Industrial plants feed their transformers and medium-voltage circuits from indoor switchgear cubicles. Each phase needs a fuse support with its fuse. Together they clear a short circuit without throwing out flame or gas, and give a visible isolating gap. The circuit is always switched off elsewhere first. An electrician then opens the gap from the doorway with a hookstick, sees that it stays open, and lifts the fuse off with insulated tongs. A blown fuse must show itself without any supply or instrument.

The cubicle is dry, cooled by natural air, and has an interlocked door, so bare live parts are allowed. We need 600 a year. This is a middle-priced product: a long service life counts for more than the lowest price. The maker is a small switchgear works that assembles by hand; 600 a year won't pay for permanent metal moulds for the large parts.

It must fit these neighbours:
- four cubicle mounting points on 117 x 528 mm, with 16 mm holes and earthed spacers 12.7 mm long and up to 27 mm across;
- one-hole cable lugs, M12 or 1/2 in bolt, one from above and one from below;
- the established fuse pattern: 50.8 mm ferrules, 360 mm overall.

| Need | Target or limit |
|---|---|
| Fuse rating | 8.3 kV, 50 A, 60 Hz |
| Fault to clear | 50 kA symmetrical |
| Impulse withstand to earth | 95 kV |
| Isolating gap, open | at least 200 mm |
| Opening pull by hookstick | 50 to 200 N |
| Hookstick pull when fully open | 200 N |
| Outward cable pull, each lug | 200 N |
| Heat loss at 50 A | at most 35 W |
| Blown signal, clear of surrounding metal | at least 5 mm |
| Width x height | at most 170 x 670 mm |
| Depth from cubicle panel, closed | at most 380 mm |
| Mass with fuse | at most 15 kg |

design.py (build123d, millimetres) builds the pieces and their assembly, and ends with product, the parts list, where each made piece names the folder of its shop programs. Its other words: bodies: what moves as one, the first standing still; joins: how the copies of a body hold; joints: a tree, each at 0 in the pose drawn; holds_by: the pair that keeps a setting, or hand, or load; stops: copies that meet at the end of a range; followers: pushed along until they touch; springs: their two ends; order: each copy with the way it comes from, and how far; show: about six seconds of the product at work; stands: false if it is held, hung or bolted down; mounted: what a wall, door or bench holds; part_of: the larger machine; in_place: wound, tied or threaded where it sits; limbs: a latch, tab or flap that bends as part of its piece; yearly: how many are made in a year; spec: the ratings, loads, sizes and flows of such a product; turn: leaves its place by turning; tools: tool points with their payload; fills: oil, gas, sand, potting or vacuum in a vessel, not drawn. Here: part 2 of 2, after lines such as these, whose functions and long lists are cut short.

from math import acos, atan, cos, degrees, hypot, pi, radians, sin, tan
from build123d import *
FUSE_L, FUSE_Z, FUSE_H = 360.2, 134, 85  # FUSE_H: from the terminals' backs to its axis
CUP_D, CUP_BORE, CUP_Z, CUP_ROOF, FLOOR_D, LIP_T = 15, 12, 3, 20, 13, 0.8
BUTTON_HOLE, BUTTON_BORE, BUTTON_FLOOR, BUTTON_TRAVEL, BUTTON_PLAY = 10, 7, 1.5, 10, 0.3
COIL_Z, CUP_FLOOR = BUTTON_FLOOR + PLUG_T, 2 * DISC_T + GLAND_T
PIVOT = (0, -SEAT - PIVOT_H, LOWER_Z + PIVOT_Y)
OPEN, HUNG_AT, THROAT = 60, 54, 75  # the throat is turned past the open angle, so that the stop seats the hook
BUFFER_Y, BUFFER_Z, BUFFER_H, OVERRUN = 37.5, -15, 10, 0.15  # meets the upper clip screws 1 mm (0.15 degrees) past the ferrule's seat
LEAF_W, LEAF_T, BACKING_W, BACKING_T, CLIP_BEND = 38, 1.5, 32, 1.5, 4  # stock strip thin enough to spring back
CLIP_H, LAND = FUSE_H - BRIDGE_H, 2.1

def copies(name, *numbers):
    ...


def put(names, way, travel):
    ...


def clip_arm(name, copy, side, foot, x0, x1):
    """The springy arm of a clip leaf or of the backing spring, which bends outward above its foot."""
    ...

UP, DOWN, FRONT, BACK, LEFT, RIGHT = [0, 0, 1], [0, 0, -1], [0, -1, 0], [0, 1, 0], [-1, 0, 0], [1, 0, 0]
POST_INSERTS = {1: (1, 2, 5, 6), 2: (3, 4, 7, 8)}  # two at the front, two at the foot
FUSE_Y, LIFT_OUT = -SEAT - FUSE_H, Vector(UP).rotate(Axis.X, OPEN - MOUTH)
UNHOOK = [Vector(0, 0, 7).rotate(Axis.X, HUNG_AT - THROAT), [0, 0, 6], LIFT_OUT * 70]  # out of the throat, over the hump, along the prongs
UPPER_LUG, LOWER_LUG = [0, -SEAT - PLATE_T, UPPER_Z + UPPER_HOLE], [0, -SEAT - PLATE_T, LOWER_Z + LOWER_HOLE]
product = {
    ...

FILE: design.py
    # Glue is cement on ceramics and hot-curing epoxy elsewhere; the tube's ends are coated over the whole lap before they go in.
    # The ribbons are spot-welded, the wire and the empty cup silver-brazed. Legs (tin-silver, from outside in their slots)
    # and then caps (tin-lead) are soldered by induction in a few seconds, while a chilled collet guards the ferrule's bonded wall.
    # Strap and operating eye grip the ferrules by friction, drawn on by their screws.
    "joins": [
        ["Rating plate-1", "Base-1", "glue"],
        *[[f"Cement-{n}", other, "glue"] for post, inserts in POST_INSERTS.items() for n in inserts for other in (f"Insulator-{post}", f"Insert-{n}")],
        *[join for n in (1, 2) for join in (
            [f"Ferrule-{n}", "Tube-1", "glue"], [f"End plate-{n}", "Core-1", "glue"], [f"End plate-{n}", f"Ferrule-{n}", "solder"],
            [f"Ribbon-{n}", "End plate-1", "weld"], [f"Ribbon-{n}", "End plate-2", "weld"], [f"Alloy bead-{n}", f"Ribbon-{n}", "solder"])],
        ["Bottom cap-1", "Ferrule-1", "solder"], ["Top cap-1", "Ferrule-2", "solder"], ["Indicator cup-1", "Bottom cap-1", "solder"],
        ["Indicator cup-1", "Bushing-1", "stake"], ["Cup washer-1", "Indicator cup-1", "glue"],
        ["Wire plug-1", "Button-1", "glue"], ["Restraining wire-1", "End plate-2", "solder"],
    ],
    "joints": [
        # An open hook: weight and the stop's thrust draw it onto the sleeve, and tongs lift the fuse off just short of the stop.
        {"name": "swing", "type": "hinge", "on": "frame", "moves": "fuse", "at": PIVOT, "axis": RIGHT, "range": [-OVERRUN, OPEN],
         "holds_by": ["Clip leaf-1", "Ferrule-2"]},
        {"name": "indicator", "type": "slide", "on": "fuse", "moves": "button", "at": [0, FUSE_Y, FUSE_Z], "axis": DOWN, "range": [0, BUTTON_TRAVEL],
         "holds_by": ["Restraining wire-1", "Wire plug-1"]},
    ],
    "stops": [{"joint": "swing", "at": -OVERRUN, "between": ["Operating eye-1", "Clip screw-2"]},
              {"joint": "swing", "at": OPEN, "between": ["Hinge fitting-1", "Hinge support-1"]},
              {"joint": "indicator", "at": 0, "between": ["Button-1", "Cup washer-1"]},
              {"joint": "indicator", "at": BUTTON_TRAVEL, "between": ["Button-1", "Bottom cap-1"]}],
    "limbs": [clip_arm("right leaf", "Clip leaf-1", 1, BACKING_T, 0, CLIP_H), clip_arm("left leaf", "Clip leaf-2", -1, BACKING_T, 0, CLIP_H),
              clip_arm("right backing", "Backing spring-1", 1, 0, 0, CLIP_H), clip_arm("left backing", "Backing spring-1", -1, 0, -CLIP_H, 0)],
    "followers": [{"joint": f"{side} {arm}", "between": [f"{side} {arm}", pusher], "toward": -1}
                  for side in ("right", "left") for arm, pusher in (("leaf", "Ferrule-2"), ("backing", f"{side} leaf"))],
    "springs": [{"copy": "Indicator spring-1", "from": ["fuse", [0, FUSE_Y, FUSE_Z + CUP_ROOF]], "to": ["button", [0, FUSE_Y, FUSE_Z + COIL_Z]]}],
    "fills": [{"in": "Tube-1", "of": "quartz sand", "litres": 0.392}],  # all the free room, from cap to cap
    "order": [
        *[{"group": f"post {post}", "steps": [
            {"put": [f"Insulator-{post}"]}, put(copies("Insert", *inserts[:2]), FRONT, 40), put(copies("Insert", *inserts[2:]), BACK, 40),
            {"put": copies("Cement", *inserts), "in_place": "poured"}]} for post, inserts in POST_INSERTS.items()],  # one end at a time
        {"group": "indicator", "steps": [
            {"put": ["Bottom cap-1"]},
            *[put([f"{name}-1"], UP, 30) for name in ("Indicator cup", "Button", "Wire plug", "Indicator spring", "Cup washer", "Wire seal", "Bushing")]]},
        {"group": "fuse", "steps": [
            {"put": ["Core-1"]}, put(["End plate-1"], DOWN, 20), put(["End plate-2"], UP, 20),
            {"put": copies("Ribbon", 1, 2), "in_place": "wound"}, put(["Alloy bead-1"], FRONT, 10), put(["Alloy bead-2"], BACK, 10),
            put(["Ferrule-1"], DOWN, 60), put(["@indicator"], DOWN, 40),
            {"put": ["Restraining wire-1"], "in_place": "threaded"},  # it comes in with the indicator, crimped in its plug
            put(["Tube-1"], UP, 380), put(["Ferrule-2"], UP, 60),
            put(["Top cap-1"], UP, 10),  # once the epoxy has cured and the body is vibrated brim-full of sand
            put(["Hinge fitting-1"], BACK, 60), put(["Strap-1"], FRONT, 40),
            put(copies("Lock washer M6", 5, 6), FRONT, 40), put(copies("Strap screw", 1, 2), FRONT, 50),
            put(["Operating eye-1"], UP, 40), put(["Lock washer M8-9"], BACK, 10), put(["Eye screw-1"], BACK, 80)]},
        {"put": ["Base-1"]}, put(["Rating plate-1", *copies("Foot cushion", 1, 2)], FRONT, 10),
        put(["@post 1"], FRONT, 20), put(["@post 2"], FRONT, 20),
        put(copies("Lock washer M8", 5, 6, 7, 8), BACK, 10), put(copies("Insulator bolt", 5, 6, 7, 8), BACK, 30),
        put(["Top cushion-1", "Hinge cushion-1"], FRONT, 10), put(["Upper terminal-1", "Hinge support-1"], FRONT, 20),
        put(copies("Plain washer", 1, 2, 3, 4), FRONT, 60),
        put(copies("Lock washer M8", 1, 2, 3, 4), FRONT, 60), put(copies("Insulator bolt", 1, 2, 3, 4), FRONT, 80),
        put(["Backing spring-1"], FRONT, 20), put(copies("Clip leaf", 1, 2), FRONT, 60),
        put(copies("Lock washer M6", 1, 2, 3, 4), FRONT, 80), put(copies("Clip screw", 1, 2, 3, 4), FRONT, 90),
        put(["Lower contact-1"], FRONT, 50), put(["Lock washer M10-1"], FRONT, 10), put(["Contact bolt-1"], FRONT, 30),
        put(["Hinge sleeve-1"], FRONT, 40), put(["Hinge bolt-1"], RIGHT, 100), put(["Hinge nut-1"], LEFT, 30),
        {"put": ["@fuse"], "turn": {"at": PIVOT, "axis": RIGHT, "angle": HUNG_AT}, "path": UNHOOK},
    ],
    "show": [{"move": {"swing": OPEN}, "seconds": 1.8}, {"move": {"swing": 0}, "seconds": 1.8},
             {"move": {"indicator": BUTTON_TRAVEL}, "seconds": 0.5}, {"move": {"swing": OPEN}, "seconds": 1.9}],
    "stands": False,
    "mounted": ["Base-1"],
    "part_of": "medium-voltage switchgear cubicle",
    "spec": {
        "volts": 8300, "amps": 50, "hz": 60, "ka": 50, "bil_kv": 95, "watts_lost": 28, "cooling": "AN", "ip": 0, "grams": 12800,
        "mates": [["Upper terminal-1", "lug M12", UPPER_LUG, FRONT], ["Hinge support-1", "lug M12", LOWER_LUG, FRONT],
                  ["Clip leaf-1", "size C ferrule 50.8"], ["Hinge fitting-1", "size C ferrule 50.8"]],
        "swap": {"pull": LIFT_OUT, "grip": "Tube-1", "release": "swing", "live": False, "tools": True},
        "hot": {"Restraining wire-1": 110},  # no heater: the ribbons shunt it, and it is only as warm as the core
        "loads": [{"on": "Upper terminal-1", "newtons": 200, "way": FRONT, "at": UPPER_LUG},
                  {"on": "Hinge support-1", "newtons": 200, "way": FRONT, "at": LOWER_LUG},
                  {"joint": "swing", "newtons": 200}],  # a hookstick's pull against the stop
    },
}
